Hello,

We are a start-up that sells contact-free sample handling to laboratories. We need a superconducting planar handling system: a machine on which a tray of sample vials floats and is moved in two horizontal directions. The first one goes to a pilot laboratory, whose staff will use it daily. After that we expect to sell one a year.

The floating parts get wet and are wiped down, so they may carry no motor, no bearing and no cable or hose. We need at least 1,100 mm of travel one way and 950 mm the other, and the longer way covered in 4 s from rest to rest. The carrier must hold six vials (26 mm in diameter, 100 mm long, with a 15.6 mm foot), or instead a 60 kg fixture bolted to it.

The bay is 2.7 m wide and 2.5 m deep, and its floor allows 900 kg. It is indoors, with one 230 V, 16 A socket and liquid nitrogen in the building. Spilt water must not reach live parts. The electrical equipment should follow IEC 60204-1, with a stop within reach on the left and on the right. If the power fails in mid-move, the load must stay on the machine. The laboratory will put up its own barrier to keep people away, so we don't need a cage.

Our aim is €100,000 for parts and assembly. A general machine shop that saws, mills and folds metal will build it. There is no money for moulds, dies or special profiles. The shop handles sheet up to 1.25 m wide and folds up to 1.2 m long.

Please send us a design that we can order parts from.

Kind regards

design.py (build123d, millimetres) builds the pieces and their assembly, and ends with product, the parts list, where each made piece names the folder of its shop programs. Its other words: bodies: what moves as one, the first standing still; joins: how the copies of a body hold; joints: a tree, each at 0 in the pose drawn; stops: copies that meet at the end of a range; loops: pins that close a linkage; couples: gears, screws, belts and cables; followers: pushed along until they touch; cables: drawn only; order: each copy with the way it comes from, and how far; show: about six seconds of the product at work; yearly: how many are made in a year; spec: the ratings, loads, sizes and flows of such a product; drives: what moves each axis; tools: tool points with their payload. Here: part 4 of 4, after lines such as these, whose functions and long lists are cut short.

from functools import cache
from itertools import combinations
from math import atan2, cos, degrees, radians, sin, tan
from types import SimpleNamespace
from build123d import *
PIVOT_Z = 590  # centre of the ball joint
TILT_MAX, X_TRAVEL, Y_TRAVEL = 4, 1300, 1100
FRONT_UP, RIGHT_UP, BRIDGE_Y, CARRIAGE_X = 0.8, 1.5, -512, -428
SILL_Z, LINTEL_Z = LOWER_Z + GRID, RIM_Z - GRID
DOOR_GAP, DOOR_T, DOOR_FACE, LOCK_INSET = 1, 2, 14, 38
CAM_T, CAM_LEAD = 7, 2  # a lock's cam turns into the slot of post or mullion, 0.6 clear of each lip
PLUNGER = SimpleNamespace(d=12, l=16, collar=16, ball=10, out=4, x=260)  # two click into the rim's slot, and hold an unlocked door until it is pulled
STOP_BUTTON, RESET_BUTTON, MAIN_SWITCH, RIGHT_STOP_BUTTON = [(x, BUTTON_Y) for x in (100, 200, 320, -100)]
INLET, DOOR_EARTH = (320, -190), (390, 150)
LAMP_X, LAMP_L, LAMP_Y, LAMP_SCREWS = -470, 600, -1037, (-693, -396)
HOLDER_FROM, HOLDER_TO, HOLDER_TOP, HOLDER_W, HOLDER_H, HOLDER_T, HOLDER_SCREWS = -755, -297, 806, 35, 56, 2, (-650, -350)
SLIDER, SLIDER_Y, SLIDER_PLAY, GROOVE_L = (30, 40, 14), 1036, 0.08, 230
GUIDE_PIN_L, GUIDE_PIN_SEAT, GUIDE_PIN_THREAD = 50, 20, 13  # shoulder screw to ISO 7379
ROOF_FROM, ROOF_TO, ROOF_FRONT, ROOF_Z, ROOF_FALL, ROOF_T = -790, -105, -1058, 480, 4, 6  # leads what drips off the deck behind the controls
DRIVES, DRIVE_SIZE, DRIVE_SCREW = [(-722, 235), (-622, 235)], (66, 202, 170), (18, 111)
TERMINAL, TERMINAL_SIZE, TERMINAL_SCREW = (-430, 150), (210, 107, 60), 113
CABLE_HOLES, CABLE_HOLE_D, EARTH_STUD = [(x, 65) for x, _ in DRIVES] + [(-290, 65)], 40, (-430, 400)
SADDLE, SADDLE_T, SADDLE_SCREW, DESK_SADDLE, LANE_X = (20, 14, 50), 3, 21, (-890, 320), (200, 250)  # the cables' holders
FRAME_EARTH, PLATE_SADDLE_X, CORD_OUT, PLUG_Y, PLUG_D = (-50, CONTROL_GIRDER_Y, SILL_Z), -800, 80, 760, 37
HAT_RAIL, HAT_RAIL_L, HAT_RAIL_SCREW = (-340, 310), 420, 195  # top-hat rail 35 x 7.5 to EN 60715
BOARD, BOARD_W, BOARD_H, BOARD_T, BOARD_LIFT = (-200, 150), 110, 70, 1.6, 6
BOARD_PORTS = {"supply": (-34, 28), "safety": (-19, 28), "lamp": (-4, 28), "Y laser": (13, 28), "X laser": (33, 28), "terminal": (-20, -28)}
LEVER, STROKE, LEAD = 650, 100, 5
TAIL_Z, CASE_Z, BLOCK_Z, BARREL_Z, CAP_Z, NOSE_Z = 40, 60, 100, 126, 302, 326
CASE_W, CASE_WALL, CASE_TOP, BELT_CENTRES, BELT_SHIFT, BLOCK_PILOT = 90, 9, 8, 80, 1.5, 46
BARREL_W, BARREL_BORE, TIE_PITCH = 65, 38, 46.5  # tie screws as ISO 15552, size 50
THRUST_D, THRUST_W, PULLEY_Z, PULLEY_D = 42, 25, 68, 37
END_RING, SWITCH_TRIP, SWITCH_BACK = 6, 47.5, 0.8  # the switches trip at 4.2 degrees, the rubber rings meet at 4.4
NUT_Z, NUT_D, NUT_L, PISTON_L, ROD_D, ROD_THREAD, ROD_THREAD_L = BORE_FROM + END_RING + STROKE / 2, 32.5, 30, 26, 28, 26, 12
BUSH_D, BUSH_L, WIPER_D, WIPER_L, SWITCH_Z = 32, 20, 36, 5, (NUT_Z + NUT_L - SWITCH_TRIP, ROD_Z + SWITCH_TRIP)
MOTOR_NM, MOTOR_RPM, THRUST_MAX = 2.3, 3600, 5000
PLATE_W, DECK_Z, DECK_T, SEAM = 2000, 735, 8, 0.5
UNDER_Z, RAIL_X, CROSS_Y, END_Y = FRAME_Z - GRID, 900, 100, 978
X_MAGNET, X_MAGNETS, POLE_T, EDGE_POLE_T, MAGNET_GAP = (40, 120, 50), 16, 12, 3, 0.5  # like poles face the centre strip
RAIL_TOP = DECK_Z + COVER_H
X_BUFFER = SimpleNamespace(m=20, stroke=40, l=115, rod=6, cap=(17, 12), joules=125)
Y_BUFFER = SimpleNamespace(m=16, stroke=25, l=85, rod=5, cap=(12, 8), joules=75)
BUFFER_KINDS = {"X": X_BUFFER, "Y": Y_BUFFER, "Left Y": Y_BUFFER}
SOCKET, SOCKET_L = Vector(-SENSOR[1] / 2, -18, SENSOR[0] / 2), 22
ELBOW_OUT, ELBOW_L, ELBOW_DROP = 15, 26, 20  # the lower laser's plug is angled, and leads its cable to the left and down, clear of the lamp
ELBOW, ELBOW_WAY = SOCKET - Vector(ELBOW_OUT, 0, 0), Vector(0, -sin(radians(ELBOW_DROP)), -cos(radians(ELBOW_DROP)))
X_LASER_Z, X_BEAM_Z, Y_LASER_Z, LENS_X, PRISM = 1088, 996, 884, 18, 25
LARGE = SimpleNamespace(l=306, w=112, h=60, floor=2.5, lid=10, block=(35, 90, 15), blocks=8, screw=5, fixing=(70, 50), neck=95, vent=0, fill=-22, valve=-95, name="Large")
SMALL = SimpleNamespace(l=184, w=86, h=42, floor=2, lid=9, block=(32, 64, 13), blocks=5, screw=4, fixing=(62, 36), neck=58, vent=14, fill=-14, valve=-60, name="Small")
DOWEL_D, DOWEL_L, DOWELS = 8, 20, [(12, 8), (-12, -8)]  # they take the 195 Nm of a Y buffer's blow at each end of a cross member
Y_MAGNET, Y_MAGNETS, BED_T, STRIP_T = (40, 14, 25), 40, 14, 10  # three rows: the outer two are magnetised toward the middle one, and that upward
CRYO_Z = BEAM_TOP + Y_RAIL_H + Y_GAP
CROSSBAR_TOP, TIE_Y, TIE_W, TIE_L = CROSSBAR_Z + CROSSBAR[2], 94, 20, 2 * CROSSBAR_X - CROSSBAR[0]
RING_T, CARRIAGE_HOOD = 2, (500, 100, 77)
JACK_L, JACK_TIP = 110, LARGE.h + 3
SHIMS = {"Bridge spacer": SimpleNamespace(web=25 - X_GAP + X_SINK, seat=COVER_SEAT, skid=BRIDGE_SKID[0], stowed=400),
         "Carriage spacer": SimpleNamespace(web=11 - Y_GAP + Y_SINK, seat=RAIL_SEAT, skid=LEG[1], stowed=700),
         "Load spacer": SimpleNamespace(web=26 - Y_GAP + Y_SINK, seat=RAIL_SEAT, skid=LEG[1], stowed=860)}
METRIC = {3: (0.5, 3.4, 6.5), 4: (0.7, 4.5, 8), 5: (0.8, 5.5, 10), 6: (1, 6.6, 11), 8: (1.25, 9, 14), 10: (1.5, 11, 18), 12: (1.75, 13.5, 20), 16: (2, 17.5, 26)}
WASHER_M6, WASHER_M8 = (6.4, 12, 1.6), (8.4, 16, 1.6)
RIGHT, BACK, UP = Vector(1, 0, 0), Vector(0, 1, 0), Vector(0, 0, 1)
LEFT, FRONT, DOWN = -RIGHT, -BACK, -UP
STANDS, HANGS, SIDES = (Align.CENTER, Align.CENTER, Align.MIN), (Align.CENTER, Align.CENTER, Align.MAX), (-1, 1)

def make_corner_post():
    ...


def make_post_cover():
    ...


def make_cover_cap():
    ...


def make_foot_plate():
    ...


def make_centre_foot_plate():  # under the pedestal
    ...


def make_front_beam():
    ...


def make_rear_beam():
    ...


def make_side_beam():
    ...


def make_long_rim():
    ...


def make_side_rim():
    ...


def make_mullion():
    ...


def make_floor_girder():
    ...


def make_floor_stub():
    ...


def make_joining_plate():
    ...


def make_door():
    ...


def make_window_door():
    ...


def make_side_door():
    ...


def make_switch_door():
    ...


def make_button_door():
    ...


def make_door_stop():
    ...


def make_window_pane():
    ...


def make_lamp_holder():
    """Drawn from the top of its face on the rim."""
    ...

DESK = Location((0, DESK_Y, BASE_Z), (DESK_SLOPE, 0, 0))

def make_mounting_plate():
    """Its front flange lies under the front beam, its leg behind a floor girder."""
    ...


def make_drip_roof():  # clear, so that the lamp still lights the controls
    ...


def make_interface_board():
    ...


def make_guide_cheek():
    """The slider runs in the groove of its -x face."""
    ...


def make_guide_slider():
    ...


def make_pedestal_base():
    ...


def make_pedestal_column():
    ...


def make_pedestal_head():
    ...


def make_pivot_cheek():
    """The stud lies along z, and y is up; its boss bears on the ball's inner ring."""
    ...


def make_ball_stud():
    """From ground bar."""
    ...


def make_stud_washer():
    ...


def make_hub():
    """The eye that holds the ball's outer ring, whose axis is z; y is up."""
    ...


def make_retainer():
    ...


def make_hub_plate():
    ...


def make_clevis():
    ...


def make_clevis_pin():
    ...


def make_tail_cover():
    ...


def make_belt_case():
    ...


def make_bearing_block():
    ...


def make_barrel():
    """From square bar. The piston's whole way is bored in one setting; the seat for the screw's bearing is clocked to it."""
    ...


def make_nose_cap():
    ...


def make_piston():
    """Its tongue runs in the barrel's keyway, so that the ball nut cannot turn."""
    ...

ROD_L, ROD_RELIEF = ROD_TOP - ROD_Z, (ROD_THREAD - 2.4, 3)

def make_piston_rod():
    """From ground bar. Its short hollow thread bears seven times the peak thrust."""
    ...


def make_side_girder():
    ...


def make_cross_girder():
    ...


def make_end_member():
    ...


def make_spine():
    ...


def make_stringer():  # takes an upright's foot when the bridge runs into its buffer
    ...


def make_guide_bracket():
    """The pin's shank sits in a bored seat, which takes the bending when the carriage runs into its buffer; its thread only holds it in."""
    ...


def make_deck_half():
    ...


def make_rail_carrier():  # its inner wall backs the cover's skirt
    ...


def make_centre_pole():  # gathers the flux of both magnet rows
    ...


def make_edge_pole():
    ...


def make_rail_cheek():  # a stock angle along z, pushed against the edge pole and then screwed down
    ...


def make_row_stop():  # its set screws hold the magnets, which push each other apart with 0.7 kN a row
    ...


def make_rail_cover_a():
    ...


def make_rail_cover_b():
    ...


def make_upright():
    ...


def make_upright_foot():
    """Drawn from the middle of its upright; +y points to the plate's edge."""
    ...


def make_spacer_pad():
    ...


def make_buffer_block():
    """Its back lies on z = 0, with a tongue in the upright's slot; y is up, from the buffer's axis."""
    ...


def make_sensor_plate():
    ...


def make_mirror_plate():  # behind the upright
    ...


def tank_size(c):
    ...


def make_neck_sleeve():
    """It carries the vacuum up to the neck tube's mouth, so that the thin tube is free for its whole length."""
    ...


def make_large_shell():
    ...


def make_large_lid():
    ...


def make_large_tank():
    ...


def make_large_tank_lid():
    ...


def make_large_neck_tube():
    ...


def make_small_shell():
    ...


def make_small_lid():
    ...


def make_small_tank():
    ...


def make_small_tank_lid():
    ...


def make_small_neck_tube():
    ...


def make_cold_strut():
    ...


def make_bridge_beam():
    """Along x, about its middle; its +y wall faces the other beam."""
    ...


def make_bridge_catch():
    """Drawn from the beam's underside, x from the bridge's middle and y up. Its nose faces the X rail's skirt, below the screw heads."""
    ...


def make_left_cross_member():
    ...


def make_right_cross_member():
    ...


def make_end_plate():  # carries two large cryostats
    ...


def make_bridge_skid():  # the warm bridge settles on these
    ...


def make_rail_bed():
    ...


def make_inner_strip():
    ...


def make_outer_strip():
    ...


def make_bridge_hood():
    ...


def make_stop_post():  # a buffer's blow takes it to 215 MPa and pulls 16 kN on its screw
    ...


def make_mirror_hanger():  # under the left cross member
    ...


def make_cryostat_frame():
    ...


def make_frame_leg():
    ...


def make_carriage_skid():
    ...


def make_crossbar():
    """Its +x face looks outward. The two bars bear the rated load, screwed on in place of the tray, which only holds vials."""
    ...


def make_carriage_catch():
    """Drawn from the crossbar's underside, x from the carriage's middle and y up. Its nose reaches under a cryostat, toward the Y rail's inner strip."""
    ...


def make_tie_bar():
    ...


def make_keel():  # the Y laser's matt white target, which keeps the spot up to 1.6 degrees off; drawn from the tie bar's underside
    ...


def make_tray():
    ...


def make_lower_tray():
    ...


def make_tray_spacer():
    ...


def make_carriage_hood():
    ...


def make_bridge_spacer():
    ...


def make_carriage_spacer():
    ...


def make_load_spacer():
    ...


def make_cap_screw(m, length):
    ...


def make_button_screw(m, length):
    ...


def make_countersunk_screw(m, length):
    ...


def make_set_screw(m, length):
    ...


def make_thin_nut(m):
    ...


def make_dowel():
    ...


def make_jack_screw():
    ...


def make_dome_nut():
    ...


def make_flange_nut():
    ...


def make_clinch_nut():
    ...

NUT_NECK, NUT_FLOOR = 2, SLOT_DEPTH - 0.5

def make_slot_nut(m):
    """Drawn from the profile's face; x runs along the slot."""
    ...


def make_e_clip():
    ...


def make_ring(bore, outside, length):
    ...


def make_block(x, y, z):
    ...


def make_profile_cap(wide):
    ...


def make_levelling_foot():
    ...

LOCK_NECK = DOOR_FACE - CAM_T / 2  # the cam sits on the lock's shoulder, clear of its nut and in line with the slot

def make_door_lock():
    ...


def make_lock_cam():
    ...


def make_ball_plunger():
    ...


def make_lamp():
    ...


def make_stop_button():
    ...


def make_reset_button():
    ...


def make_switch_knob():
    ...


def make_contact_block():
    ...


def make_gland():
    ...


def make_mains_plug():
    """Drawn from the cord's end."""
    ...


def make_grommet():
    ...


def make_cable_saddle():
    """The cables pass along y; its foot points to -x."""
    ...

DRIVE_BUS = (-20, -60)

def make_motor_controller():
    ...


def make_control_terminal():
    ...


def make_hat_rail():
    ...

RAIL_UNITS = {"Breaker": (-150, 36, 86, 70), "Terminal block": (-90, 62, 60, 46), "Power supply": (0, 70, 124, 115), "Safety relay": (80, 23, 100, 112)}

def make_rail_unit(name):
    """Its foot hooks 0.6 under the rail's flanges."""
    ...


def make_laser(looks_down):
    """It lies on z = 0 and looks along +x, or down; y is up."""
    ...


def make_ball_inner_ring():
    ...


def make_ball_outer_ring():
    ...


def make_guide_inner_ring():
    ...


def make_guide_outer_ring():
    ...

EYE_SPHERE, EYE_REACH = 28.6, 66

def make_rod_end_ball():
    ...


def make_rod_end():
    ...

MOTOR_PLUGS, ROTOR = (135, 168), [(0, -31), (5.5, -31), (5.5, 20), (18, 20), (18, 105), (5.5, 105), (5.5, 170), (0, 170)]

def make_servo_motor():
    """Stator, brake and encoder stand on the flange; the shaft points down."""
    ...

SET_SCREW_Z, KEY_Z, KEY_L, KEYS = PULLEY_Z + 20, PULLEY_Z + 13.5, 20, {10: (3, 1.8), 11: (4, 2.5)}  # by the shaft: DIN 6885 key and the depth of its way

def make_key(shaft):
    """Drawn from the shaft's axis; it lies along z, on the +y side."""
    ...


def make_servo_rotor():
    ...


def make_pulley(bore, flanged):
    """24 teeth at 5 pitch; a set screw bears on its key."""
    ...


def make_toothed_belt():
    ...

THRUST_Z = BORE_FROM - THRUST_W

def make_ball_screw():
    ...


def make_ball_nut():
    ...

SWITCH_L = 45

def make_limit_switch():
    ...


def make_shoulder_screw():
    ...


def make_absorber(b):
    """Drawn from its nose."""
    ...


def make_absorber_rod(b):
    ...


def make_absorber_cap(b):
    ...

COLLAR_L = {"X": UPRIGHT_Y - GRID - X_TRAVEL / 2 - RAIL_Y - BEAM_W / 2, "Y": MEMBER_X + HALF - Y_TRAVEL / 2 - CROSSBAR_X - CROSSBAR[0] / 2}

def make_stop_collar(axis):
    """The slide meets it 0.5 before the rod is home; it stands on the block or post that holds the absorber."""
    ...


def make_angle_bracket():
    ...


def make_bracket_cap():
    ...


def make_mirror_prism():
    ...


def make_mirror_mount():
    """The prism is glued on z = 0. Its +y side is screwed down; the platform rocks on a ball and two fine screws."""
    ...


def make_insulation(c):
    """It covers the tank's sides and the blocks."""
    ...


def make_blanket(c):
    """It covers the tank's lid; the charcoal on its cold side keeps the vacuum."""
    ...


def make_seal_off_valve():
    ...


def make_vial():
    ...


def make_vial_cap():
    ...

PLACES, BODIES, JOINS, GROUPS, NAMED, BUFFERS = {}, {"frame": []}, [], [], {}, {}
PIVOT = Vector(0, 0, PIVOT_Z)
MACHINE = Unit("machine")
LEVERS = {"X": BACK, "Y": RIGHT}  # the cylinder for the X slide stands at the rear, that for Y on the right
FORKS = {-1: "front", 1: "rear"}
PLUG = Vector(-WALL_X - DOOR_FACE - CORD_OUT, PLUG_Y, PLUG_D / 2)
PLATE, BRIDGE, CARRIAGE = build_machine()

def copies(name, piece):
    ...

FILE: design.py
if __name__ == "__main__":
    assembly = Compound(children=[
        *copies("Side beam", make_side_beam()),  # Side beam
        *copies("Mullion", make_mullion()),  # Mullion
        *copies("Floor girder", make_floor_girder()),  # Floor girder
        *copies("Cable saddle", make_cable_saddle()),  # Cable saddle
        *copies("Floor stub", make_floor_stub()),  # Floor stub
        *copies("Bridge spacer", make_bridge_spacer()),  # Bridge spacer
        *copies("Carriage spacer", make_carriage_spacer()),  # Carriage spacer
        *copies("Load spacer", make_load_spacer()),  # Load spacer
        *copies("Rear beam", make_rear_beam()),  # Rear beam
        *copies("Corner post", make_corner_post()),  # Corner post
        *copies("Post cover", make_post_cover()),  # Post cover
        *copies("Cover cap", make_cover_cap()),  # Cover cap
        *copies("Foot plate", make_foot_plate()),  # Foot plate
        *copies("Front beam", make_front_beam()),  # Front beam
        *copies("Centre foot plate", make_centre_foot_plate()),  # Centre foot plate
        *copies("Levelling foot", make_levelling_foot()),  # Levelling foot
        *copies("Clevis", make_clevis()),  # Clevis
        *copies("Pedestal base", make_pedestal_base()),  # Pedestal base
        *copies("Pedestal column", make_pedestal_column()),  # Pedestal column
        *copies("Pedestal head", make_pedestal_head()),  # Pedestal head
        *copies("Ball stud", make_ball_stud()),  # Ball stud
        *copies("Pivot cheek", make_pivot_cheek()),  # Pivot cheek
        *copies("Mounting plate", make_mounting_plate()),  # Mounting plate
        *copies("Standoff", make_ring(3, 4.2, 8)),  # Standoff
        *copies("Clinch nut", make_clinch_nut()),  # Clinch nut
        *copies("Grommet", make_grommet()),  # Grommet
        *copies("Interface board", make_interface_board()),  # Interface board
        *copies("Motor controller", make_motor_controller()),  # Motor controller
        *copies("Control terminal", make_control_terminal()),  # Control terminal
        *copies("Hat rail", make_hat_rail()),  # Hat rail
        *copies("Breaker", make_rail_unit("Breaker")),  # Breaker
        *copies("Terminal block", make_rail_unit("Terminal block")),  # Terminal block
        *copies("Power supply", make_rail_unit("Power supply")),  # Power supply
        *copies("Safety relay", make_rail_unit("Safety relay")),  # Safety relay
        *copies("Drip roof", make_drip_roof()),  # Drip roof
        *copies("Ball screw", make_ball_screw()),  # Ball screw
        *copies("Ball nut", make_ball_nut()),  # Ball nut
        *copies("Piston", make_piston()),  # Piston
        *copies("Piston rod", make_piston_rod()),  # Piston rod
        *copies("Bearing block", make_bearing_block()),  # Bearing block
        *copies("Thrust bearing outer ring", make_ring(25.1, THRUST_D, THRUST_W)),  # Thrust bearing outer ring
        *copies("Thrust bearing inner ring", make_ring(12, 25, THRUST_W)),  # Thrust bearing inner ring
        *copies("End ring", make_ring(29, 35, END_RING)),  # End ring
        *copies("Key 3", make_key(10)),  # Key 3
        *copies("Screw pulley", make_pulley(10, False)),  # Screw pulley
        *copies("Barrel", make_barrel()),  # Barrel
        *copies("Limit switch", make_limit_switch()),  # Limit switch
        *copies("Nose cap", make_nose_cap()),  # Nose cap
        *copies("Rod bush", make_ring(ROD_D + 0.06, BUSH_D + 0.03, BUSH_L)),  # Rod bush
        *copies("Rod wiper", make_ring(ROD_D, WIPER_D + 0.04, WIPER_L)),  # Rod wiper
        *copies("Belt case", make_belt_case()),  # Belt case
        *copies("Servo motor", make_servo_motor()),  # Servo motor
        *copies("Servo rotor", make_servo_rotor()),  # Servo rotor
        *copies("Key 4", make_key(11)),  # Key 4
        *copies("Motor pulley", make_pulley(11, True)),  # Motor pulley
        *copies("Flange nut", make_flange_nut()),  # Flange nut
        *copies("Toothed belt", make_toothed_belt()),  # Toothed belt
        *copies("Tail cover", make_tail_cover()),  # Tail cover
        *copies("Rod end", make_rod_end()),  # Rod end
        *copies("Rod end ball", make_rod_end_ball()),  # Rod end ball
        *copies("Clevis pin", make_clevis_pin()),  # Clevis pin
        *copies("E-clip", make_e_clip()),  # E-clip
        *copies("Side door", make_side_door()),  # Side door
        *copies("Door lock", make_door_lock()),  # Door lock
        *copies("Lock cam", make_lock_cam()),  # Lock cam
        *copies("Ball plunger", make_ball_plunger()),  # Ball plunger
        *copies("Door stop", make_door_stop()),  # Door stop
        *copies("Side rim", make_side_rim()),  # Side rim
        *copies("Joining plate", make_joining_plate()),  # Joining plate
        *copies("Switch door", make_switch_door()),  # Switch door
        *copies("Button door", make_button_door()),  # Button door
        *copies("Stop button", make_stop_button()),  # Stop button
        *copies("Stop button contacts", make_contact_block()),  # Stop button contacts
        *copies("Reset button", make_reset_button()),  # Reset button
        *copies("Reset button contacts", make_contact_block()),  # Reset button contacts
        *copies("Switch knob", make_switch_knob()),  # Switch knob
        *copies("Switch knob contacts", make_contact_block()),  # Switch knob contacts
        *copies("Gland", make_gland()),  # Gland
        *copies("Side girder", make_side_girder()),  # Side girder
        *copies("Cross girder", make_cross_girder()),  # Cross girder
        *copies("Spine", make_spine()),  # Spine
        *copies("Stringer", make_stringer()),  # Stringer
        *copies("End member", make_end_member()),  # End member
        *copies("Guide bracket", make_guide_bracket()),  # Guide bracket
        *copies("Guide slider", make_guide_slider()),  # Guide slider
        *copies("Guide outer ring", make_guide_outer_ring()),  # Guide outer ring
        *copies("Guide inner ring", make_guide_inner_ring()),  # Guide inner ring
        *copies("Shoulder screw", make_shoulder_screw()),  # Shoulder screw
        *copies("Hub plate", make_hub_plate()),  # Hub plate
        *copies("Hub", make_hub()),  # Hub
        *copies("Ball outer ring", make_ball_outer_ring()),  # Ball outer ring
        *copies("Ball inner ring", make_ball_inner_ring()),  # Ball inner ring
        *copies("Retainer", make_retainer()),  # Retainer
        *copies("Guide cheek", make_guide_cheek()),  # Guide cheek
        *copies("Stud washer", make_stud_washer()),  # Stud washer
        *copies("Deck half", make_deck_half()),  # Deck half
        *copies("Rail carrier", make_rail_carrier()),  # Rail carrier
        *copies("Centre pole", make_centre_pole()),  # Centre pole
        *copies("X magnet", make_block(*X_MAGNET)),  # X magnet
        *copies("Edge pole", make_edge_pole()),  # Edge pole
        *copies("Rail cheek", make_rail_cheek()),  # Rail cheek
        *copies("Row stop", make_row_stop()),  # Row stop
        *copies("Rail cover A", make_rail_cover_a()),  # Rail cover A
        *copies("Rail cover B", make_rail_cover_b()),  # Rail cover B
        *copies("Spacer pad", make_spacer_pad()),  # Spacer pad
        *copies("Upright", make_upright()),  # Upright
        *copies("Profile cap", make_profile_cap(1)),  # Profile cap
        *copies("Upright foot", make_upright_foot()),  # Upright foot
        *copies("Buffer block", make_buffer_block()),  # Buffer block
        *copies("X absorber", make_absorber(X_BUFFER)),  # X absorber
        *copies("X absorber rod", make_absorber_rod(X_BUFFER)),  # X absorber rod
        *copies("X absorber cap", make_absorber_cap(X_BUFFER)),  # X absorber cap
        *copies("Stop collar", make_stop_collar("X")),  # Stop collar
        *copies("Sensor plate", make_sensor_plate()),  # Sensor plate
        *copies("Y laser", make_laser(False)),  # Y laser
        *copies("Mirror plate", make_mirror_plate()),  # Mirror plate
        *copies("X laser", make_laser(True)),  # X laser
        *copies("Mirror prism", make_mirror_prism()),  # Mirror prism
        *copies("Mirror mount", make_mirror_mount()),  # Mirror mount
        *copies("Window door", make_window_door()),  # Window door
        *copies("Window pane", make_window_pane()),  # Window pane
        *copies("Long rim", make_long_rim()),  # Long rim
        *copies("Lamp holder", make_lamp_holder()),  # Lamp holder
        *copies("Lamp", make_lamp()),  # Lamp
        *copies("Door", make_door()),  # Door
        *copies("Post cap", make_profile_cap(2)),  # Post cap
        *copies("Mains plug", make_mains_plug()),  # Mains plug
        *copies("Rail bed", make_rail_bed()),  # Rail bed
        *copies("Outer strip", make_outer_strip()),  # Outer strip
        *copies("Inner strip", make_inner_strip()),  # Inner strip
        *copies("Y side magnet", make_block(*Y_MAGNET)),  # Y side magnet
        *copies("Y centre magnet", make_block(*Y_MAGNET)),  # Y centre magnet
        *copies("Bridge beam", make_bridge_beam()),  # Bridge beam
        *copies("Bridge catch", make_bridge_catch()),  # Bridge catch
        *copies("Left cross member", make_left_cross_member()),  # Left cross member
        *copies("Mirror hanger", make_mirror_hanger()),  # Mirror hanger
        *copies("Right cross member", make_right_cross_member()),  # Right cross member
        *copies("Stop post", make_stop_post()),  # Stop post
        *copies("Left stop post", make_stop_post()),  # Left stop post
        *copies("Dowel", make_dowel()),  # Dowel
        *copies("Angle bracket", make_angle_bracket()),  # Angle bracket
        *copies("Bracket cap", make_bracket_cap()),  # Bracket cap
        *copies("Y absorber", make_absorber(Y_BUFFER)),  # Y absorber
        *copies("Y absorber rod", make_absorber_rod(Y_BUFFER)),  # Y absorber rod
        *copies("Y absorber cap", make_absorber_cap(Y_BUFFER)),  # Y absorber cap
        *copies("Y stop collar", make_stop_collar("Y")),  # Y stop collar
        *copies("Left Y absorber", make_absorber(Y_BUFFER)),  # Left Y absorber
        *copies("Left Y absorber rod", make_absorber_rod(Y_BUFFER)),  # Left Y absorber rod
        *copies("Left Y absorber cap", make_absorber_cap(Y_BUFFER)),  # Left Y absorber cap
        *copies("Left Y stop collar", make_stop_collar("Y")),  # Left Y stop collar
        *copies("End plate", make_end_plate()),  # End plate
        *copies("Large tank", make_large_tank()),  # Large tank
        *copies("Large tank lid", make_large_tank_lid()),  # Large tank lid
        *copies("Large neck tube", make_large_neck_tube()),  # Large neck tube
        *copies("Large YBCO block", make_block(*LARGE.block)),  # Large YBCO block
        *copies("Cold strut", make_cold_strut()),  # Cold strut
        *copies("Large insulation", make_insulation(LARGE)),  # Large insulation
        *copies("Large blanket", make_blanket(LARGE)),  # Large blanket
        *copies("Large lid", make_large_lid()),  # Large lid
        *copies("Neck sleeve", make_neck_sleeve()),  # Neck sleeve
        *copies("Large shell", make_large_shell()),  # Large shell
        *copies("Seal-off valve", make_seal_off_valve()),  # Seal-off valve
        *copies("Bridge skid", make_bridge_skid()),  # Bridge skid
        *copies("Jack screw", make_jack_screw()),  # Jack screw
        *copies("Bridge hood", make_bridge_hood()),  # Bridge hood
        *copies("Dome nut", make_dome_nut()),  # Dome nut
        *copies("Tie bar", make_tie_bar()),  # Tie bar
        *copies("Keel", make_keel()),  # Keel
        *copies("Crossbar", make_crossbar()),  # Crossbar
        *copies("Cryostat frame", make_cryostat_frame()),  # Cryostat frame
        *copies("Small tank", make_small_tank()),  # Small tank
        *copies("Small tank lid", make_small_tank_lid()),  # Small tank lid
        *copies("Small neck tube", make_small_neck_tube()),  # Small neck tube
        *copies("Small YBCO block", make_block(*SMALL.block)),  # Small YBCO block
        *copies("Small insulation", make_insulation(SMALL)),  # Small insulation
        *copies("Small blanket", make_blanket(SMALL)),  # Small blanket
        *copies("Small lid", make_small_lid()),  # Small lid
        *copies("Small shell", make_small_shell()),  # Small shell
        *copies("Frame leg", make_frame_leg()),  # Frame leg
        *copies("Carriage skid", make_carriage_skid()),  # Carriage skid
        *copies("Carriage catch", make_carriage_catch()),  # Carriage catch
        *copies("Tray spacer", make_tray_spacer()),  # Tray spacer
        *copies("Lower tray", make_lower_tray()),  # Lower tray
        *copies("Tray", make_tray()),  # Tray
        *copies("Hood ring", make_ring(6.4, 20, RING_T)),  # Hood ring
        *copies("Carriage hood", make_carriage_hood()),  # Carriage hood
        *copies("Vial", make_vial()),  # Vial
        *copies("Vial cap", make_vial_cap()),  # Vial cap
        *copies("Button screw M4x8", make_button_screw(4, 8)),  # Button screw M4x8
        *copies("Button screw M4x12", make_button_screw(4, 12)),  # Button screw M4x12
        *copies("Button screw M5x8", make_button_screw(5, 8)),  # Button screw M5x8
        *copies("Button screw M5x10", make_button_screw(5, 10)),  # Button screw M5x10
        *copies("Button screw M6x10", make_button_screw(6, 10)),  # Button screw M6x10
        *copies("Button screw M6x12", make_button_screw(6, 12)),  # Button screw M6x12
        *copies("Button screw M6x14", make_button_screw(6, 14)),  # Button screw M6x14
        *copies("Button screw M6x16", make_button_screw(6, 16)),  # Button screw M6x16
        *copies("Button screw M8x20", make_button_screw(8, 20)),  # Button screw M8x20
        *copies("Cap screw M3x6", make_cap_screw(3, 6)),  # Cap screw M3x6
        *copies("Cap screw M4x8", make_cap_screw(4, 8)),  # Cap screw M4x8
        *copies("Cap screw M4x16", make_cap_screw(4, 16)),  # Cap screw M4x16
        *copies("Cap screw M4x20", make_cap_screw(4, 20)),  # Cap screw M4x20
        *copies("Cap screw M4x30", make_cap_screw(4, 30)),  # Cap screw M4x30
        *copies("Cap screw M4x40", make_cap_screw(4, 40)),  # Cap screw M4x40
        *copies("Cap screw M4x50", make_cap_screw(4, 50)),  # Cap screw M4x50
        *copies("Cap screw M4x70", make_cap_screw(4, 70)),  # Cap screw M4x70
        *copies("Cap screw M5x20", make_cap_screw(5, 20)),  # Cap screw M5x20
        *copies("Cap screw M5x25", make_cap_screw(5, 25)),  # Cap screw M5x25
        *copies("Cap screw M5x30", make_cap_screw(5, 30)),  # Cap screw M5x30
        *copies("Cap screw M5x60", make_cap_screw(5, 60)),  # Cap screw M5x60
        *copies("Cap screw M6x14", make_cap_screw(6, 14)),  # Cap screw M6x14
        *copies("Cap screw M6x16", make_cap_screw(6, 16)),  # Cap screw M6x16
        *copies("Cap screw M6x20", make_cap_screw(6, 20)),  # Cap screw M6x20
        *copies("Cap screw M6x30", make_cap_screw(6, 30)),  # Cap screw M6x30
        *copies("Cap screw M6x40", make_cap_screw(6, 40)),  # Cap screw M6x40
        *copies("Cap screw M6x50", make_cap_screw(6, 50)),  # Cap screw M6x50
        *copies("Cap screw M6x60", make_cap_screw(6, 60)),  # Cap screw M6x60
        *copies("Cap screw M8x16", make_cap_screw(8, 16)),  # Cap screw M8x16
        *copies("Cap screw M8x20", make_cap_screw(8, 20)),  # Cap screw M8x20
        *copies("Cap screw M8x25", make_cap_screw(8, 25)),  # Cap screw M8x25
        *copies("Cap screw M8x30", make_cap_screw(8, 30)),  # Cap screw M8x30
        *copies("Cap screw M8x35", make_cap_screw(8, 35)),  # Cap screw M8x35
        *copies("Cap screw M8x40", make_cap_screw(8, 40)),  # Cap screw M8x40
        *copies("Cap screw M8x90", make_cap_screw(8, 90)),  # Cap screw M8x90
        *copies("Cap screw M10x50", make_cap_screw(10, 50)),  # Cap screw M10x50
        *copies("Cap screw M12x30", make_cap_screw(12, 30)),  # Cap screw M12x30
        *copies("Cap screw M12x40", make_cap_screw(12, 40)),  # Cap screw M12x40
        *copies("Cap screw M12x50", make_cap_screw(12, 50)),  # Cap screw M12x50
        *copies("Countersunk screw M5x60", make_countersunk_screw(5, 60)),  # Countersunk screw M5x60
        *copies("Countersunk screw M8x20", make_countersunk_screw(8, 20)),  # Countersunk screw M8x20
        *copies("Set screw M4x5", make_set_screw(4, 5)),  # Set screw M4x5
        *copies("Set screw M6x16", make_set_screw(6, 16)),  # Set screw M6x16
        *copies("Set screw M6x20", make_set_screw(6, 20)),  # Set screw M6x20
        *copies("Set screw M8x30", make_set_screw(8, 30)),  # Set screw M8x30
        *copies("Slot nut M4", make_slot_nut(4)),  # Slot nut M4
        *copies("Slot nut M6", make_slot_nut(6)),  # Slot nut M6
        *copies("Slot nut M8", make_slot_nut(8)),  # Slot nut M8
        *copies("Washer M6", make_ring(*WASHER_M6)),  # Washer M6
        *copies("Washer M8", make_ring(*WASHER_M8)),  # Washer M8
        *copies("Thin nut M4", make_thin_nut(4)),  # Thin nut M4
        *copies("Thin nut M8", make_thin_nut(8)),  # Thin nut M8
        *copies("Thin nut M8x1", make_thin_nut(8)),  # Thin nut M8x1
        *copies("Thin nut M12x1", make_thin_nut(12)),  # Thin nut M12x1
        *copies("Thin nut M16", make_thin_nut(16)),  # Thin nut M16
        *copies("Thin nut M16x1.5", make_thin_nut(16)),  # Thin nut M16x1.5
        *copies("Thin nut M20x1.5", make_thin_nut(20)),  # Thin nut M20x1.5
    ])


# ================================================================ product
def made(material, finish, *names, **more):
    return {name: {"folder": name.lower().replace(" ", "_"), "material": material, "finish": finish, **more} for name in names}


def bought(what, material, finish, grams=None, **more):
    return {"bought": what, "material": material, "finish": finish, **({"grams": grams} if grams else {}), **more}


def thread(male, d, a, b, pitch=None):
    spot = lambda v: [0, 0, v] if isinstance(v, (int, float)) else list(v)
    return {"male": male, "d": d, "pitch": pitch or METRIC[d][0], "from": spot(a), "to": spot(b)}


def absorber(kind, b):
    what = f"hydraulic shock absorber M{b.m} x 1.5, stroke {b.stroke}, {b.joules} J, with return spring and cap"
    body, cap = ("blackened steel", "black plastic") if kind == "Left Y" else ("stainless steel", "white plastic")
    collar = bought(f"stop collar M{b.m} x 1.5 for a shock absorber", "stainless steel", body, threads=[thread(False, b.m, b.cap[1] + 0.5, COLLAR_L[kind[-1]], 1.5)])
    return {f"{kind} absorber": bought(what, "stainless steel", body, threads=[thread(True, b.m, 0, b.l - 6, 1.5)]),
            f"{kind} absorber rod": bought(what, "stainless steel", "stainless steel"),
            f"{kind} absorber cap": bought(what, "acetal", cap),
            "Stop collar" if kind == "X" else f"{kind} stop collar": collar}


PROFILE, PLATE_AL, SHEET_AL, STEEL, STAINLESS, ACETAL = "aluminium 6063-T6", "aluminium 6061-T6", "aluminium 5052-H32", "mild steel S235", "stainless steel 304", "acetal (POM)"
BRIGHT, BLACK, BLUE, GREY, DARK = "aluminium", "#17181b anodised aluminium", "#0a9bd7 anodised aluminium", "#c4c8ce paint", "#34373c plastic"
STANDARDS = {"Cap screw": "ISO4762", "Button screw": "ISO7380", "Countersunk screw": "ISO10642", "Set screw": "ISO4026", "Thin nut": "ISO4035"}
BALL, EYE = "spherical plain bearing GE 40 UK-2RS, 40 x 62 x 28", "rod end SA 16, M16 male"
MOTOR = "servo motor size 70, 360 V, 2.3 Nm, 2.6 A, with 24 V holding brake 4.5 Nm and absolute encoder"
STOP, ISOLATOR = "emergency stop button 22 mm, two NC contacts, 24 V 6 A", "two-pole main switch 22 mm, 230 V 20 A, with earth terminal"
RESET = "push button 22 mm, one NO contact, 24 V 6 A"
SCREW, THRUST = "ball screw 16 x 5 with nut, ends machined", "double-row axial angular-contact ball bearing 12 x 42 x 25, sealed"

PIECES = {
    **made(PROFILE, BRIGHT, "Corner post", "Front beam", "Rear beam", "Side beam", "Long rim", "Side rim", "Mullion", "Floor girder", "Floor stub",
           "Side girder", "Cross girder", "End member", "Spine", "Stringer", "Upright", "Bridge beam"),
    **made(PROFILE, BLACK, "Rail carrier", "Rail cheek"),
    **made(PLATE_AL, BRIGHT, "Joining plate", "Hub plate", "Clevis", "Tail cover", "Belt case", "Bearing block", "Nose cap", "Upright foot", "Spacer pad",
           "Buffer block", "Sensor plate", "Mirror plate", "End plate", "Rail bed", "Post cover", "Left cross member", "Right cross member", "Barrel", "Mirror hanger", "Row stop", "Guide bracket"),
    **made("aluminium 7075-T6", BRIGHT, "Stop post"),
    **made("aluminium 7075-T6", BLACK, "Left stop post", folder="stop_post"),
    **made(PLATE_AL, BLACK, "Guide cheek", "Inner strip", "Outer strip", "Crossbar", "Tie bar", "Tray spacer"),
    **made(PLATE_AL, BLUE, "Cryostat frame", "Frame leg"),
    **made(SHEET_AL, "#101114 paint", "Deck half"),
    **made(SHEET_AL, GREY, "Door", "Window door", "Side door", "Switch door", "Button door"),
    **made(SHEET_AL, "white paint", "Keel"),
    **made(SHEET_AL, BRIGHT, "Lamp holder", "Door stop"),
    **made(STEEL, "zinc steel", "Foot plate", "Centre foot plate", "Stud washer", "Retainer"),
    **made(STEEL, "#45484e paint", "Pedestal base", "Pedestal column", "Pedestal head", "Centre pole", "Edge pole"),
    **made("galvanised steel DX51D", "zinc steel", "Mounting plate"),
    **made("steel C45", "blackened steel", "Ball stud", "Hub", "Pivot cheek", "Clevis pin"),
    **made("stainless steel 303", "stainless steel", "Piston rod", threads=[thread(True, ROD_THREAD, -ROD_THREAD_L, -ROD_RELIEF[1], 1.5)]),
    **made("phosphor bronze", "bronze", "Piston", threads=[thread(False, ROD_THREAD, 0, PISTON_L, 1.5)]),
    **made("phosphor bronze", "bronze", "Guide slider"),
    **made(STAINLESS, "stainless steel", "Rail cover A", "Rail cover B", "Bridge hood", "Carriage hood", "Large shell", "Large lid", "Large neck tube", "Small shell", "Small lid", "Small neck tube", "Neck sleeve"),
    **made("copper", "copper", "Large tank", "Large tank lid", "Small tank", "Small tank lid"),
    **made("phenolic laminate", "#9aa66a plastic", "Cold strut"),
    **made(ACETAL, "white plastic", "Bridge skid", "Carriage skid", *SHIMS),
    **made(ACETAL, "black plastic", "Bridge catch", "Carriage catch"),
    **made("ABS", DARK, "Cover cap"),
    **made("acrylic", "clear", "Window pane", "Tray", "Lower tray", "Drip roof"),
    **made("FR4", "green plastic", "Interface board"),
    # The standard screws and thin nuts are A4-80, which the rails do not pull, and go in with thread lock.
    **{name: {"bought": f"{standard} {name.split()[-1]}", "finish": "stainless steel"} for name in PLACES for kind, standard in STANDARDS.items() if name.startswith(kind)},
    **{f"Slot nut M{m}": bought(f"T-slot nut, slot 8, M{m}", "steel", "zinc steel", threads=[thread(False, m, -NUT_NECK, -NUT_FLOOR)]) for m in (4, 6, 8)},
    "Dome nut": {"bought": "DIN1587 M6", "finish": "stainless steel"},
    **{f"Washer M{m}": {"bought": f"ISO7089 M{m}", "finish": "stainless steel"} for m in (6, 8)},
    "Dowel": {"bought": f"ISO2338 {DOWEL_D}x{DOWEL_L}", "finish": "stainless steel"},
    "Jack screw": bought(f"brass hexagon screw DIN 933 M8 x {JACK_L}", "brass", "brass", threads=[thread(True, 8, -JACK_L, 0)]),
    "E-clip": {"bought": "DIN6799 12"},
    "Standoff": {"bought": "STANDOFF M3x8"},
    "Clinch nut": {"bought": "CLINCH M4"},
    "Flange nut": bought("serrated flange nut DIN 6923 M5", "steel", "zinc steel", threads=[thread(False, 5, 0, 5)]),
    **{f"Key {w}": bought(f"parallel key DIN 6885 A {w} x {w} x {KEY_L}", "steel", "steel") for w, _ in KEYS.values()},
    "Mains plug": bought("earthed mains plug CEE 7/7, 230 V 16 A", "PVC", "black plastic"),
    "Grommet": bought("rubber grommet 32 x 40 x 2", "rubber", "black rubber"),
    "Cable saddle": bought("cable saddle 20 x 50", "PA6", DARK),
    "End ring": bought("rubber ring 29 x 35 x 6", "rubber NBR", "black rubber"),
    "Gland": {"bought": "GLAND M16"},
    "Hood ring": bought("nylon washer 6.4 x 20 x 2", "PA6", "white plastic"),
    "Post cap": bought("profile cap 80 x 80", "PA6", DARK),
    "Profile cap": bought("profile cap 80 x 40", "PA6", DARK),
    "Levelling foot": bought("levelling foot 76, M16, 10 kN", "steel", "black paint", 450, threads=[thread(True, 16, 34, 125)]),
    "Door lock": bought("quarter-turn lock, M16 x 1.5", "zinc", "chrome", threads=[thread(True, 16, 0, LOCK_NECK, 1.5), thread(False, 5, 4, LOCK_NECK + CAM_T - 0.5)]),

    "Lock cam": bought("cam 47 with lead-in, for quarter-turn lock", "zinc", "zinc steel"),
    "Ball plunger": bought("spring plunger M12 x 1 with collar and ball, 15 N", "steel", "blackened steel", threads=[thread(True, PLUNGER.d, 1 - PLUNGER.l, 0, 1)]),
    "Lamp": bought("LED bar lamp 24 V 6 W", "aluminium", "white paint", 220, threads=[thread(False, 4, (x - LAMP_X, 0, 0), (x - LAMP_X, 0, -8)) for x in LAMP_SCREWS]),
    "Stop button": bought(STOP, "PA6", "#c8201e plastic", threads=[thread(True, 22, -20, 0, 1.5)]),
    "Reset button": bought(RESET, "PA6", "#1f5fbf plastic", threads=[thread(True, 22, -20, 0, 1.5)]),
    "Switch knob": bought(ISOLATOR, "PA6", "#c8201e plastic", threads=[thread(True, 22, -20, 0, 1.5)]),
    "Stop button contacts": bought(STOP, "PA6", DARK, 60, threads=[thread(False, 22, -20, 0, 1.5)]),
    "Reset button contacts": bought(RESET, "PA6", DARK, 40, threads=[thread(False, 22, -20, 0, 1.5)]),
    "Switch knob contacts": bought(ISOLATOR, "PA6", DARK, 80, threads=[thread(False, 22, -20, 0, 1.5)]),
    "Motor controller": bought("servo controller 230 V, 5 A, 10 A peak, with filter, brake output and safe torque off", "aluminium", "#d9dce0 paint", 2100),
    "Control terminal": bought("modular control terminal 24 V: controller, CAN bus, analogue and digital modules", "PA6", "#5d636b plastic", 1100),
    "Hat rail": bought("top-hat rail 35 x 7.5", "steel", "zinc steel"),
    "Breaker": bought("two-pole circuit breaker (automatic fuse) 230 V C16, with 30 mA residual-current trip", "PA6", "#e3e4e0 plastic", 220),
    "Terminal block": bought("ten feed-through and earth terminals 2.5 mm2", "PA6", "#8b9096 plastic", 120),
    "Power supply": bought("power supply 230 V to 24 V 10 A", "aluminium", "aluminium", 900),
    "Safety relay": bought("two-channel safety relay 24 V with monitored reset, instant and delayed contacts", "PA6", "#e8c21a plastic", 200),
    **{f"{axis} laser": bought(f"laser distance sensor 24 V, 0.05 to 4 m, 4-20 mA, {optics} optics", "aluminium", "#dfe2e6 paint", 260) for axis, optics in (("X", "side"), ("Y", "front"))},
    "Ball inner ring": bought(BALL, "steel", "steel"),
    "Ball outer ring": bought(BALL, "steel", "steel"),
    "Rod end": bought(EYE, "steel", "zinc steel", threads=[thread(True, 16, 26, EYE_REACH)]),
    "Rod end ball": bought(EYE, "steel", "steel"),
    "Servo motor": bought(MOTOR, "aluminium", "#2a2c30 paint", 2300),
    "Servo rotor": bought(MOTOR, "steel", "steel", 700),
    "Ball screw": bought(SCREW, "steel", "steel", threads=[thread(True, 12, THRUST_Z - 9, THRUST_Z, 1)]),
    "Ball nut": bought(SCREW, "steel", "steel", threads=[thread(True, ROD_THREAD, NUT_L, NUT_L + ROD_THREAD_L, 1.5)]),
    "Thrust bearing outer ring": bought(THRUST, "steel", "steel"),
    "Thrust bearing inner ring": bought(THRUST, "steel", "steel"),
    **{name: bought(f"toothed pulley 24-5M-15, bore {bore}, keyed", "aluminium", "aluminium", threads=[thread(False, 4, (0, bore / 2 + 1.5, 20), (0, 12, 20))]) for name, bore in (("Screw pulley", 10), ("Motor pulley", 11))},
    "Toothed belt": bought("toothed belt 280-5M-15", "rubber", "black rubber"),
    "Rod bush": bought("sintered bronze bush 28 x 32 x 20", "bronze", "bronze"),
    "Rod wiper": bought("rod wiper 28 x 36 x 5", "rubber NBR", "black rubber"),
    "Limit switch": bought("inductive switch M8 x 1, 1.5 mm on all metals, 24 V, with plug", "stainless steel", "stainless steel", threads=[thread(True, 8, 0, 30, 1)]),
    "Shoulder screw": bought("shoulder screw ISO 7379, 10 x 50, M8, 12.9", "steel", "blackened steel", threads=[thread(True, 8, -GUIDE_PIN_THREAD, 0)]),
    **{name: bought("spherical plain bearing GE 10 UK, 10 x 19 x 9", "steel", "steel") for name in ("Guide inner ring", "Guide outer ring")},
    **{name: piece for kind, b in BUFFER_KINDS.items() for name, piece in absorber(kind, b).items()},
    "Angle bracket": bought("angle bracket 40 x 40", "aluminium", BRIGHT),
    "Bracket cap": bought("cap for angle bracket 40 x 40", "PA6", DARK),
    "Mirror mount": bought("kinematic prism mount 26 x 26, with two locking fine screws, 4 degrees each way", "aluminium", BLACK),
    "Mirror prism": bought("right-angle mirror 25 mm", "glass", "chrome"),
    "X magnet": bought("NdFeB block magnet 120 x 40 x 50, N45", "steel", "nickel", 1800),
    "Y side magnet": bought("NdFeB block magnet 40 x 14 x 25, N45SH, magnetised through 14", "steel", "nickel", 105),
    "Y centre magnet": bought("NdFeB block magnet 40 x 14 x 25, N45SH, magnetised through 25", "steel", "nickel", 105),
    "Large YBCO block": bought("YBCO superconductor block 90 x 35 x 15", "ceramic", "black plastic", 284),
    "Small YBCO block": bought("YBCO superconductor block 64 x 32 x 13", "ceramic", "black plastic", 160),
    **{f"{c.name} insulation": bought(f"multilayer insulation foil, cut to wrap a tank of {tank_size(c)[0]} x {tank_size(c)[1]}", "foam", "chrome") for c in (LARGE, SMALL)},
    **{f"{c.name} blanket": bought(f"multilayer insulation foil on charcoal cloth, cut to {tank_size(c)[0]} x {tank_size(c)[1]}", "foam", "chrome") for c in (LARGE, SMALL)},
    "Seal-off valve": bought("vacuum seal-off and relief valve M10 x 1, with its seal", "stainless steel", "stainless steel", threads=[thread(True, 10, -7, 0, 1)]),
    "Vial": bought("sample vial 26 x 100", "PP", "white plastic", prop=True),
    "Vial cap": bought("cap for sample vial 26", "PP", "#1ba6e0 plastic", prop=True),
}

HALF_STROKE = round(LEVER * sin(radians(TILT_MAX)), 1)
THRUST_RATED = round(0.85 * 6.283 * MOTOR_NM / LEAD * 1000, -2)
X_RANGE, Y_RANGE = [s * X_TRAVEL / 2 - BRIDGE_Y for s in SIDES], [s * Y_TRAVEL / 2 - CARRIAGE_X for s in SIDES]
JOINTS = [
    {"name": "plate", "type": "ball", "on": "frame", "moves": "plate", "at": PIVOT, "axis": (Rot(X=-FRONT_UP) * Pos(UP)).position,
     "range": {"tilt": [s * TILT_MAX + RIGHT_UP for s in SIDES], "lean": [s * TILT_MAX - FRONT_UP for s in SIDES], "turn": [-0.3, 0.3]}},  # the forks set its turn
    {"name": "X slide", "type": "slide", "on": "plate", "moves": "bridge", "at": BRIDGE.point((0, 0, RAIL_TOP)), "axis": PLATE.way(BACK), "range": X_RANGE, "holds_by": "load"},
    {"name": "Y slide", "type": "slide", "on": "bridge", "moves": "carriage", "at": CARRIAGE.point((0, 0, CRYO_Z)), "axis": PLATE.way(RIGHT), "range": Y_RANGE, "holds_by": "load"},
]
LOOPS, COUPLES, DRIVEN, FOLLOWERS, STOPS = [], [], [], [], []
for (axis, end, side), b in BUFFERS.items():
    striker = NAMED[f"{axis} strikers"][end > 0]
    JOINTS += [{"name": b.body, "type": "slide", "on": b.on, "moves": b.body, "at": b.at, "axis": b.axis, "range": [0, b.stroke]}]
    FOLLOWERS += [{"joint": b.body, "between": [b.cap, striker], "toward": -1}]
    STOPS += [{"joint": f"{axis} slide", "at": (X_RANGE if axis == "X" else Y_RANGE)[end > 0], "between": [striker, b.stop]}] * (side > 0)
for s, side in FORKS.items():
    centre = NAMED[side]
    JOINTS += [{"name": f"{side} fork", "type": "slide", "on": "frame", "moves": f"{side} slider", "at": centre, "axis": UP,
                "range": [round(PIVOT_Z + t * SLIDER_Y * tan(radians(TILT_MAX + 0.1)) - centre.Z, 1) for t in SIDES]},
               {"name": f"{side} pin", "type": "slide", "on": "plate", "moves": f"{side} ring", "at": centre, "axis": PLATE.way(BACK * s), "range": [-0.2, 3]}]
    LOOPS += [{"between": [f"{side} slider", f"{side} ring"], "type": "ball", "at": centre, "axis": BACK}]
for name in LEVERS:
    c, up = NAMED[name], NAMED[name].unit.way(UP)
    JOINTS += [
        {"name": f"swing {name}", "type": "ball", "on": "frame", "moves": f"cylinder {name}", "at": c.foot, "axis": up, "range": [-1, 1]},
        {"name": f"tilt {name}", "type": "slide", "on": f"cylinder {name}", "moves": f"rod {name}", "at": c.unit.point((0, 0, CAP_Z)), "axis": up, "range": [round(s * HALF_STROKE - c.out, 1) for s in SIDES]},
        {"name": f"screw {name}", "type": "hinge", "on": f"cylinder {name}", "moves": f"screw {name}", "at": c.unit.point((0, 0, THRUST_Z + THRUST_W / 2)), "axis": up},
        {"name": f"motor {name}", "type": "hinge", "on": f"cylinder {name}", "moves": f"rotor {name}", "at": c.unit.point((BELT_CENTRES, 0, BLOCK_Z + 60)), "axis": up},
    ]
    LOOPS += [{"between": [f"rod {name}", "plate"], "type": "ball", "at": c.top, "axis": up}]
    COUPLES += [{"follows": f"screw {name}", "drive": f"tilt {name}", "ratio": -360 / LEAD, "between": [c.screw, c.nut], "unit": True},
                {"follows": f"motor {name}", "drive": f"screw {name}", "between": [c.motor_pulley, c.screw_pulley], "belt": c.belt}]
    DRIVEN += [{"joint": f"tilt {name}", "by": [c.motor, c.rotor], "rated": THRUST_RATED, "peak": THRUST_MAX, "speed": MOTOR_RPM * LEAD / 60, "brake": True}]


def slope(x, y):
    """Strokes for a plate that falls toward the rear by x and toward the right by y degrees."""
    return {f"tilt {name}": round(-LEVER * sin(radians(angle)) - NAMED[name].out, 1) for name, angle in (("X", x), ("Y", y))}


# ---------------------------------------------------------------- wiring
POWER, SIGNAL, SERVO, EARTH = "black rubber", "#c9ccd0 plastic", "#e8731a plastic", "#b9c22c plastic"


def cable(d, finish, *corners, bend=0):
    """A run from corner to corner, each rounded; a corner is a point of the frame, or a body and its point."""
    run = [(c[0], Vector(c[1])) if isinstance(c, list) else ("frame", Vector(c)) for c in corners]
    ways = [(b - a).normalized() for (_, a), (_, b) in zip(run, run[1:])]
    through = [[*run[0], ways[0]]]
    for k in range(1, len(ways)):
        (body, p), before, after = run[k], ways[k - 1], ways[k]
        room = min((p - run[j][1]).length * (0.9 if j in (0, len(ways)) else 0.48) for j in (k - 1, k + 1))
        t = min(room, (bend or 4.5 * d) * tan(radians(before.get_angle(after) / 2)) + 2)
        through += [[body, p - before * t, before], [body, p + after * t, after]]
    return {"d": d, "finish": finish, "through": [*through, [*run[-1], ways[-1]]]}


def desk(x, y, z):
    return (DESK * Pos(x, y, z)).position


def terminal_of(name, s, out, across=0, z=0):
    """A rail unit's upper or lower terminal, and the point straight above or below it at the desk's y = out."""
    x, _, h, d = RAIL_UNITS[name]
    return [desk(HAT_RAIL[0] + x + across, y, z or d - 25) for y in (HAT_RAIL[1] + s * h / 2, out)]


def drive_plug(k, s, z, out):
    return [desk(DRIVES[k][0], y, z) for y in (DRIVES[k][1] + s * (DRIVE_SIZE[1] / 2 + 14), out)]


def terminal_plug(column, row, out):
    return [desk(TERMINAL[0] + 50 * column - 75, TERMINAL[1] + 26 * row, z) for z in (TERMINAL_SIZE[2] + 12, out)]


def board_port(name, out):
    x, y = BOARD_PORTS[name]
    return [desk(BOARD[0] + x, v, BOARD_LIFT + BOARD_T + 4) for v in (BOARD[1] + y, out)]


def switch_back(spot, across, out, side=-1):
    return [NAMED["panel", side].point((spot[0] + across, spot[1], z)) for z in (DOOR_T + 44, out)]


def cylinder_cables(k, name):
    """They dive through the desk, leave it on the right, cross the floor girders and rise to their plugs in a loop."""
    unit, out, runs = NAMED[name].unit, LEVERS[name], []
    starts = [(drive_plug(k, -1, z, CABLE_HOLES[k][1] - 7 * s), Vector(CABLE_HOLES[k]) + BACK * -7 * s) for z, s in ((70, -1), (125, 1))]
    starts += [(terminal_plug(2 + k, row, 105 + 12 * row), Vector(CABLE_HOLES[2]) + Vector(12 * k - 6, -12 * row - 6)) for row in (-1, 0)]
    plugs = [(BELT_CENTRES + 75, BLOCK_Z + z, 1) for z in MOTOR_PLUGS] + [(-BARREL_BORE / 2 - SWITCH_BACK - SWITCH_L, z, -1) for z in SWITCH_Z]
    for lane, ((start, hole), (x, z, s), d, finish) in enumerate(zip(starts, plugs, (9, 7, 4.5, 4.5), (SERVO, "#3f9a4d plastic", SIGNAL, SIGNAL))):
        above = [desk(hole.X, hole.Y, 117 + 12 * (lane - 3))] * (lane > 1)
        low, lane_z, lane_y = desk(hole.X, hole.Y, -36), SILL_Z + 8 + 12 * lane, -830 + 30 * k
        under = [low, (low.X, lane_y - 60, low.Z), (low.X, lane_y, lane_z), (LANE_X[k], lane_y, lane_z)]
        rise = out * (LEVER + x + s * (70 + 15 * lane))
        floor = [(LANE_X[k], rise.Y, lane_z)] if name == "X" else [(LANE_X[k], -300, lane_z), (rise.X, -300, lane_z)]
        end = [rise + UP * lane_z, [unit.body, unit.point((x + s * (70 + 15 * lane), 0, z))], [unit.body, unit.point((x, 0, z))]]
        runs.append(cable(d, finish, *start, *above, *under, *floor, *end))
    return runs


def laser_cable(name, z, start, lead, x, top, lane):
    """It leaves its plug along lead, and loops down in front of the plate, with slack for the tilt."""
    plug = [NAMED["laser", z].point(p) for p in (start, start + lead)]
    port = board_port(name, 395 + lane)
    return cable(6, SIGNAL, *[["plate", p] for p in (*plug, PLATE.point((x, -1020, top)), PLATE.point((x, -1028, UNDER_Z - 40)))],
                 (x - 130, -1030, 400), desk(DESK_SADDLE[0] + 20 - lane, 250, 30), desk(DESK_SADDLE[0] + 20 - lane, 395 + lane, 30), *reversed(port), bend=50)


def bus_plug(k, side, out):
    return [desk(DRIVES[k][0] + DRIVE_BUS[0] + 4 * side, DRIVES[k][1] + DRIVE_BUS[1] - 17 - y, DRIVE_SIZE[2] + 9) for y in (0, out)]


# Electrics
#   230 V 16 A: plug > cord through its gland > main switch > breaker with 30 mA trip > terminal block > both motor controllers (5 A, 10 A peak) and the power supply; 3 x 1.5 mm2.
#   Earth: unswitched, past the main switch and the breaker to the terminal block; own leads to screws in the switch door, the desk and the frame.
#   24 V 10 A: power supply > interface board, fused there: control terminal 2 A, safety relay with the controllers' logic and brakes 4 A, lamp and lasers 1 A.
#   Motor X, motor Y and their brakes: each from its own controller and its brake output, by the orange cable (4 x 1.5 + 2 x 0.75 mm2).
#   Encoders: to their controllers, by the green cables. Controllers: on the terminal's CAN bus, by the grey loops.
#   Laser sensors: 4-20 mA to the board's shunts, from there 2-10 V to the terminal's analogue inputs. Limit switches: the terminal's digital inputs.
#   Stop buttons, one on each side wall: two channels, in series, to the safety relay. Stop category 1 to IEC 60204-1: its instant contact tells the terminal,
#   which brakes both slides by the opposite tilt and levels the plate; 3 s later its delayed contacts take the torque off, and the brakes fall in. The blue button re-arms it.
#   A power cut leaves the plate as it stands, and the slides to their buffers and catches.
CORD, CORD_INSIDE, DOOR_LUG = (NAMED["panel", -1].point(p) for p in ((*INLET, -CORD_OUT), (*INLET, 90), (*DOOR_EARTH, DOOR_T + 8)))
CABLES = [
    cable(8, POWER, PLUG, PLUG + FRONT * 40, (PLUG.X, PLUG_Y - 160, 4), (CORD.X, CORD.Y, 4), CORD, CORD_INSIDE, *reversed(switch_back(MAIN_SWITCH, -10, 90))),  # the mains cord
    cable(8, POWER, *switch_back(MAIN_SWITCH, 10, 90), (-1030, -270, 420), (-1030, -700, 420), desk(-900, 425, 45), *reversed(terminal_of("Breaker", 1, 425))),
    cable(5, POWER, *terminal_of("Breaker", -1, 235), *reversed(terminal_of("Terminal block", -1, 235))),
    *[cable(6, POWER, *terminal_of("Terminal block", 1, 380 + 10 * k, -24 + 12 * k, 28), desk(-545, 380 + 10 * k, 70), *reversed(drive_plug(1 - k, 1, 70, 380 + 10 * k))) for k in (0, 1)],
    cable(6, POWER, *terminal_of("Terminal block", 1, 405, 24, 28), *reversed(terminal_of("Power supply", 1, 405))),
    cable(3, EARTH, *terminal_of("Terminal block", 1, 365, 6, 12), desk(EARTH_STUD[0], EARTH_STUD[1] - 20, 2), desk(*EARTH_STUD, 2)),
    cable(3, EARTH, *terminal_of("Terminal block", 1, 380, 16, 12), desk(FRAME_EARTH[0], 380, 12), Vector(FRAME_EARTH) + UP * 3),
    cable(3, EARTH, *switch_back(MAIN_SWITCH, 17, 70), DOOR_LUG + RIGHT * 60, DOOR_LUG),
    cable(5, SIGNAL, *terminal_of("Power supply", -1, 222), *reversed(board_port("supply", 222))),
    cable(5, SIGNAL, *board_port("safety", 232), *reversed(terminal_of("Safety relay", -1, 232))),
    cable(5, SIGNAL, *board_port("terminal", 88), desk(-300, 88, 95), desk(-330, 150, 130), *reversed(terminal_plug(3, 1, 130))),
    *[cable(5, SIGNAL, *terminal_of("Safety relay", 1, 390 + 10 * k, 10 * k - 5, 92), desk(-300, 390 + 10 * k, 125), *reversed(drive_plug(1 - k, 1, 125, 390 + 10 * k))) for k in (0, 1)],
    cable(5, SIGNAL, *switch_back(STOP_BUTTON, 0, 90), (-1044, -430, 450), (-1044, -720, 450), desk(-900, 435, 60), *reversed(terminal_of("Safety relay", 1, 435, 0, 60))),
    cable(4, SIGNAL, *switch_back(RESET_BUTTON, 0, 90), (-1044, -330, 438), (-1044, -700, 438), desk(-900, 445, 35), *reversed(terminal_of("Safety relay", 1, 445, -5, 35))),
    cable(5, SIGNAL, *switch_back(RIGHT_STOP_BUTTON, 0, 90, 1), (1044, -430, 220), (1044, -880, 220), (-60, -880, 150), desk(-60, 445, 35), *reversed(terminal_of("Safety relay", 1, 445, 5, 35))),
    cable(4, SIGNAL, *terminal_of("Safety relay", -1, 212, 0, 50), desk(-300, 205, 115), *reversed(terminal_plug(2, 1, 115))),
    cable(4, SIGNAL, *[(LAMP_X + LAMP_L / 2 + out, LAMP_Y, HOLDER_TOP - HOLDER_T - 7) for out in (0, 45)], (LAMP_X + LAMP_L / 2 + 45, -1045, 660), (ROOF_TO + 20, -1045, 560), (ROOF_TO + 20, -1045, 440),
          desk(BOARD[0] + BOARD_PORTS["lamp"][0], 230, 90), *reversed(board_port("lamp", 230))),
    laser_cable("Y laser", Y_LASER_Z, ELBOW + ELBOW_WAY * ELBOW_L, ELBOW_WAY * 60, PLATE_SADDLE_X + 5, DECK_Z + 45, 15),
    laser_cable("X laser", X_LASER_Z, SOCKET + LEFT * SOCKET_L, LEFT * 30, PLATE_SADDLE_X - 5, Y_LASER_Z, 25),
    cable(6, SIGNAL, *bus_plug(0, 0, 42), *reversed(bus_plug(1, -1, 42)), bend=45),
    cable(6, SIGNAL, *bus_plug(1, 1, 55), desk(-570, 60, 125), *reversed(terminal_plug(0, -1, 125)), bend=60),
    *[run for k, name in enumerate(LEVERS) for run in cylinder_cables(k, name)],
]

product = {
    "name": "Superconducting planar handling system",
    "yearly": 1,
    "pieces": PIECES,
    "bodies": BODIES,
    "joins": JOINS,
    "joints": JOINTS,
    "loops": LOOPS,
    "couples": COUPLES,
    "drives": DRIVEN,
    "followers": FOLLOWERS,
    "stops": STOPS,
    "tools": [{"on": NAMED["Y strikers"][0], "at": CARRIAGE.point((0, 0, CROSSBAR_TOP)), "payload_kg": 60}],  # midway between the two crossbars, which bear it
    "cables": CABLES,
    "order": GROUPS + MACHINE.steps,
    "show": [{"move": {**slope(3.8, 3.8), "X slide": 130, "Y slide": 60}, "seconds": 0.9},
             {"move": {"X slide": 640, "Y slide": 500}, "seconds": 0.9, "steady": True},
             {"move": {**slope(-3.8, -3.8), "X slide": 1100, "Y slide": 920}, "seconds": 1.4},
             {"move": {"X slide": 620, "Y slide": 520}, "seconds": 1.1},
             {"move": {**slope(3, 3), "X slide": 60, "Y slide": 50}, "seconds": 1.2},
             {"move": {"tilt X": 0, "tilt Y": 0, "X slide": 0, "Y slide": 0}, "seconds": 0.7}],
    "spec": {"grams": 750000,
             "volts": 230, "watts": 2000},
}
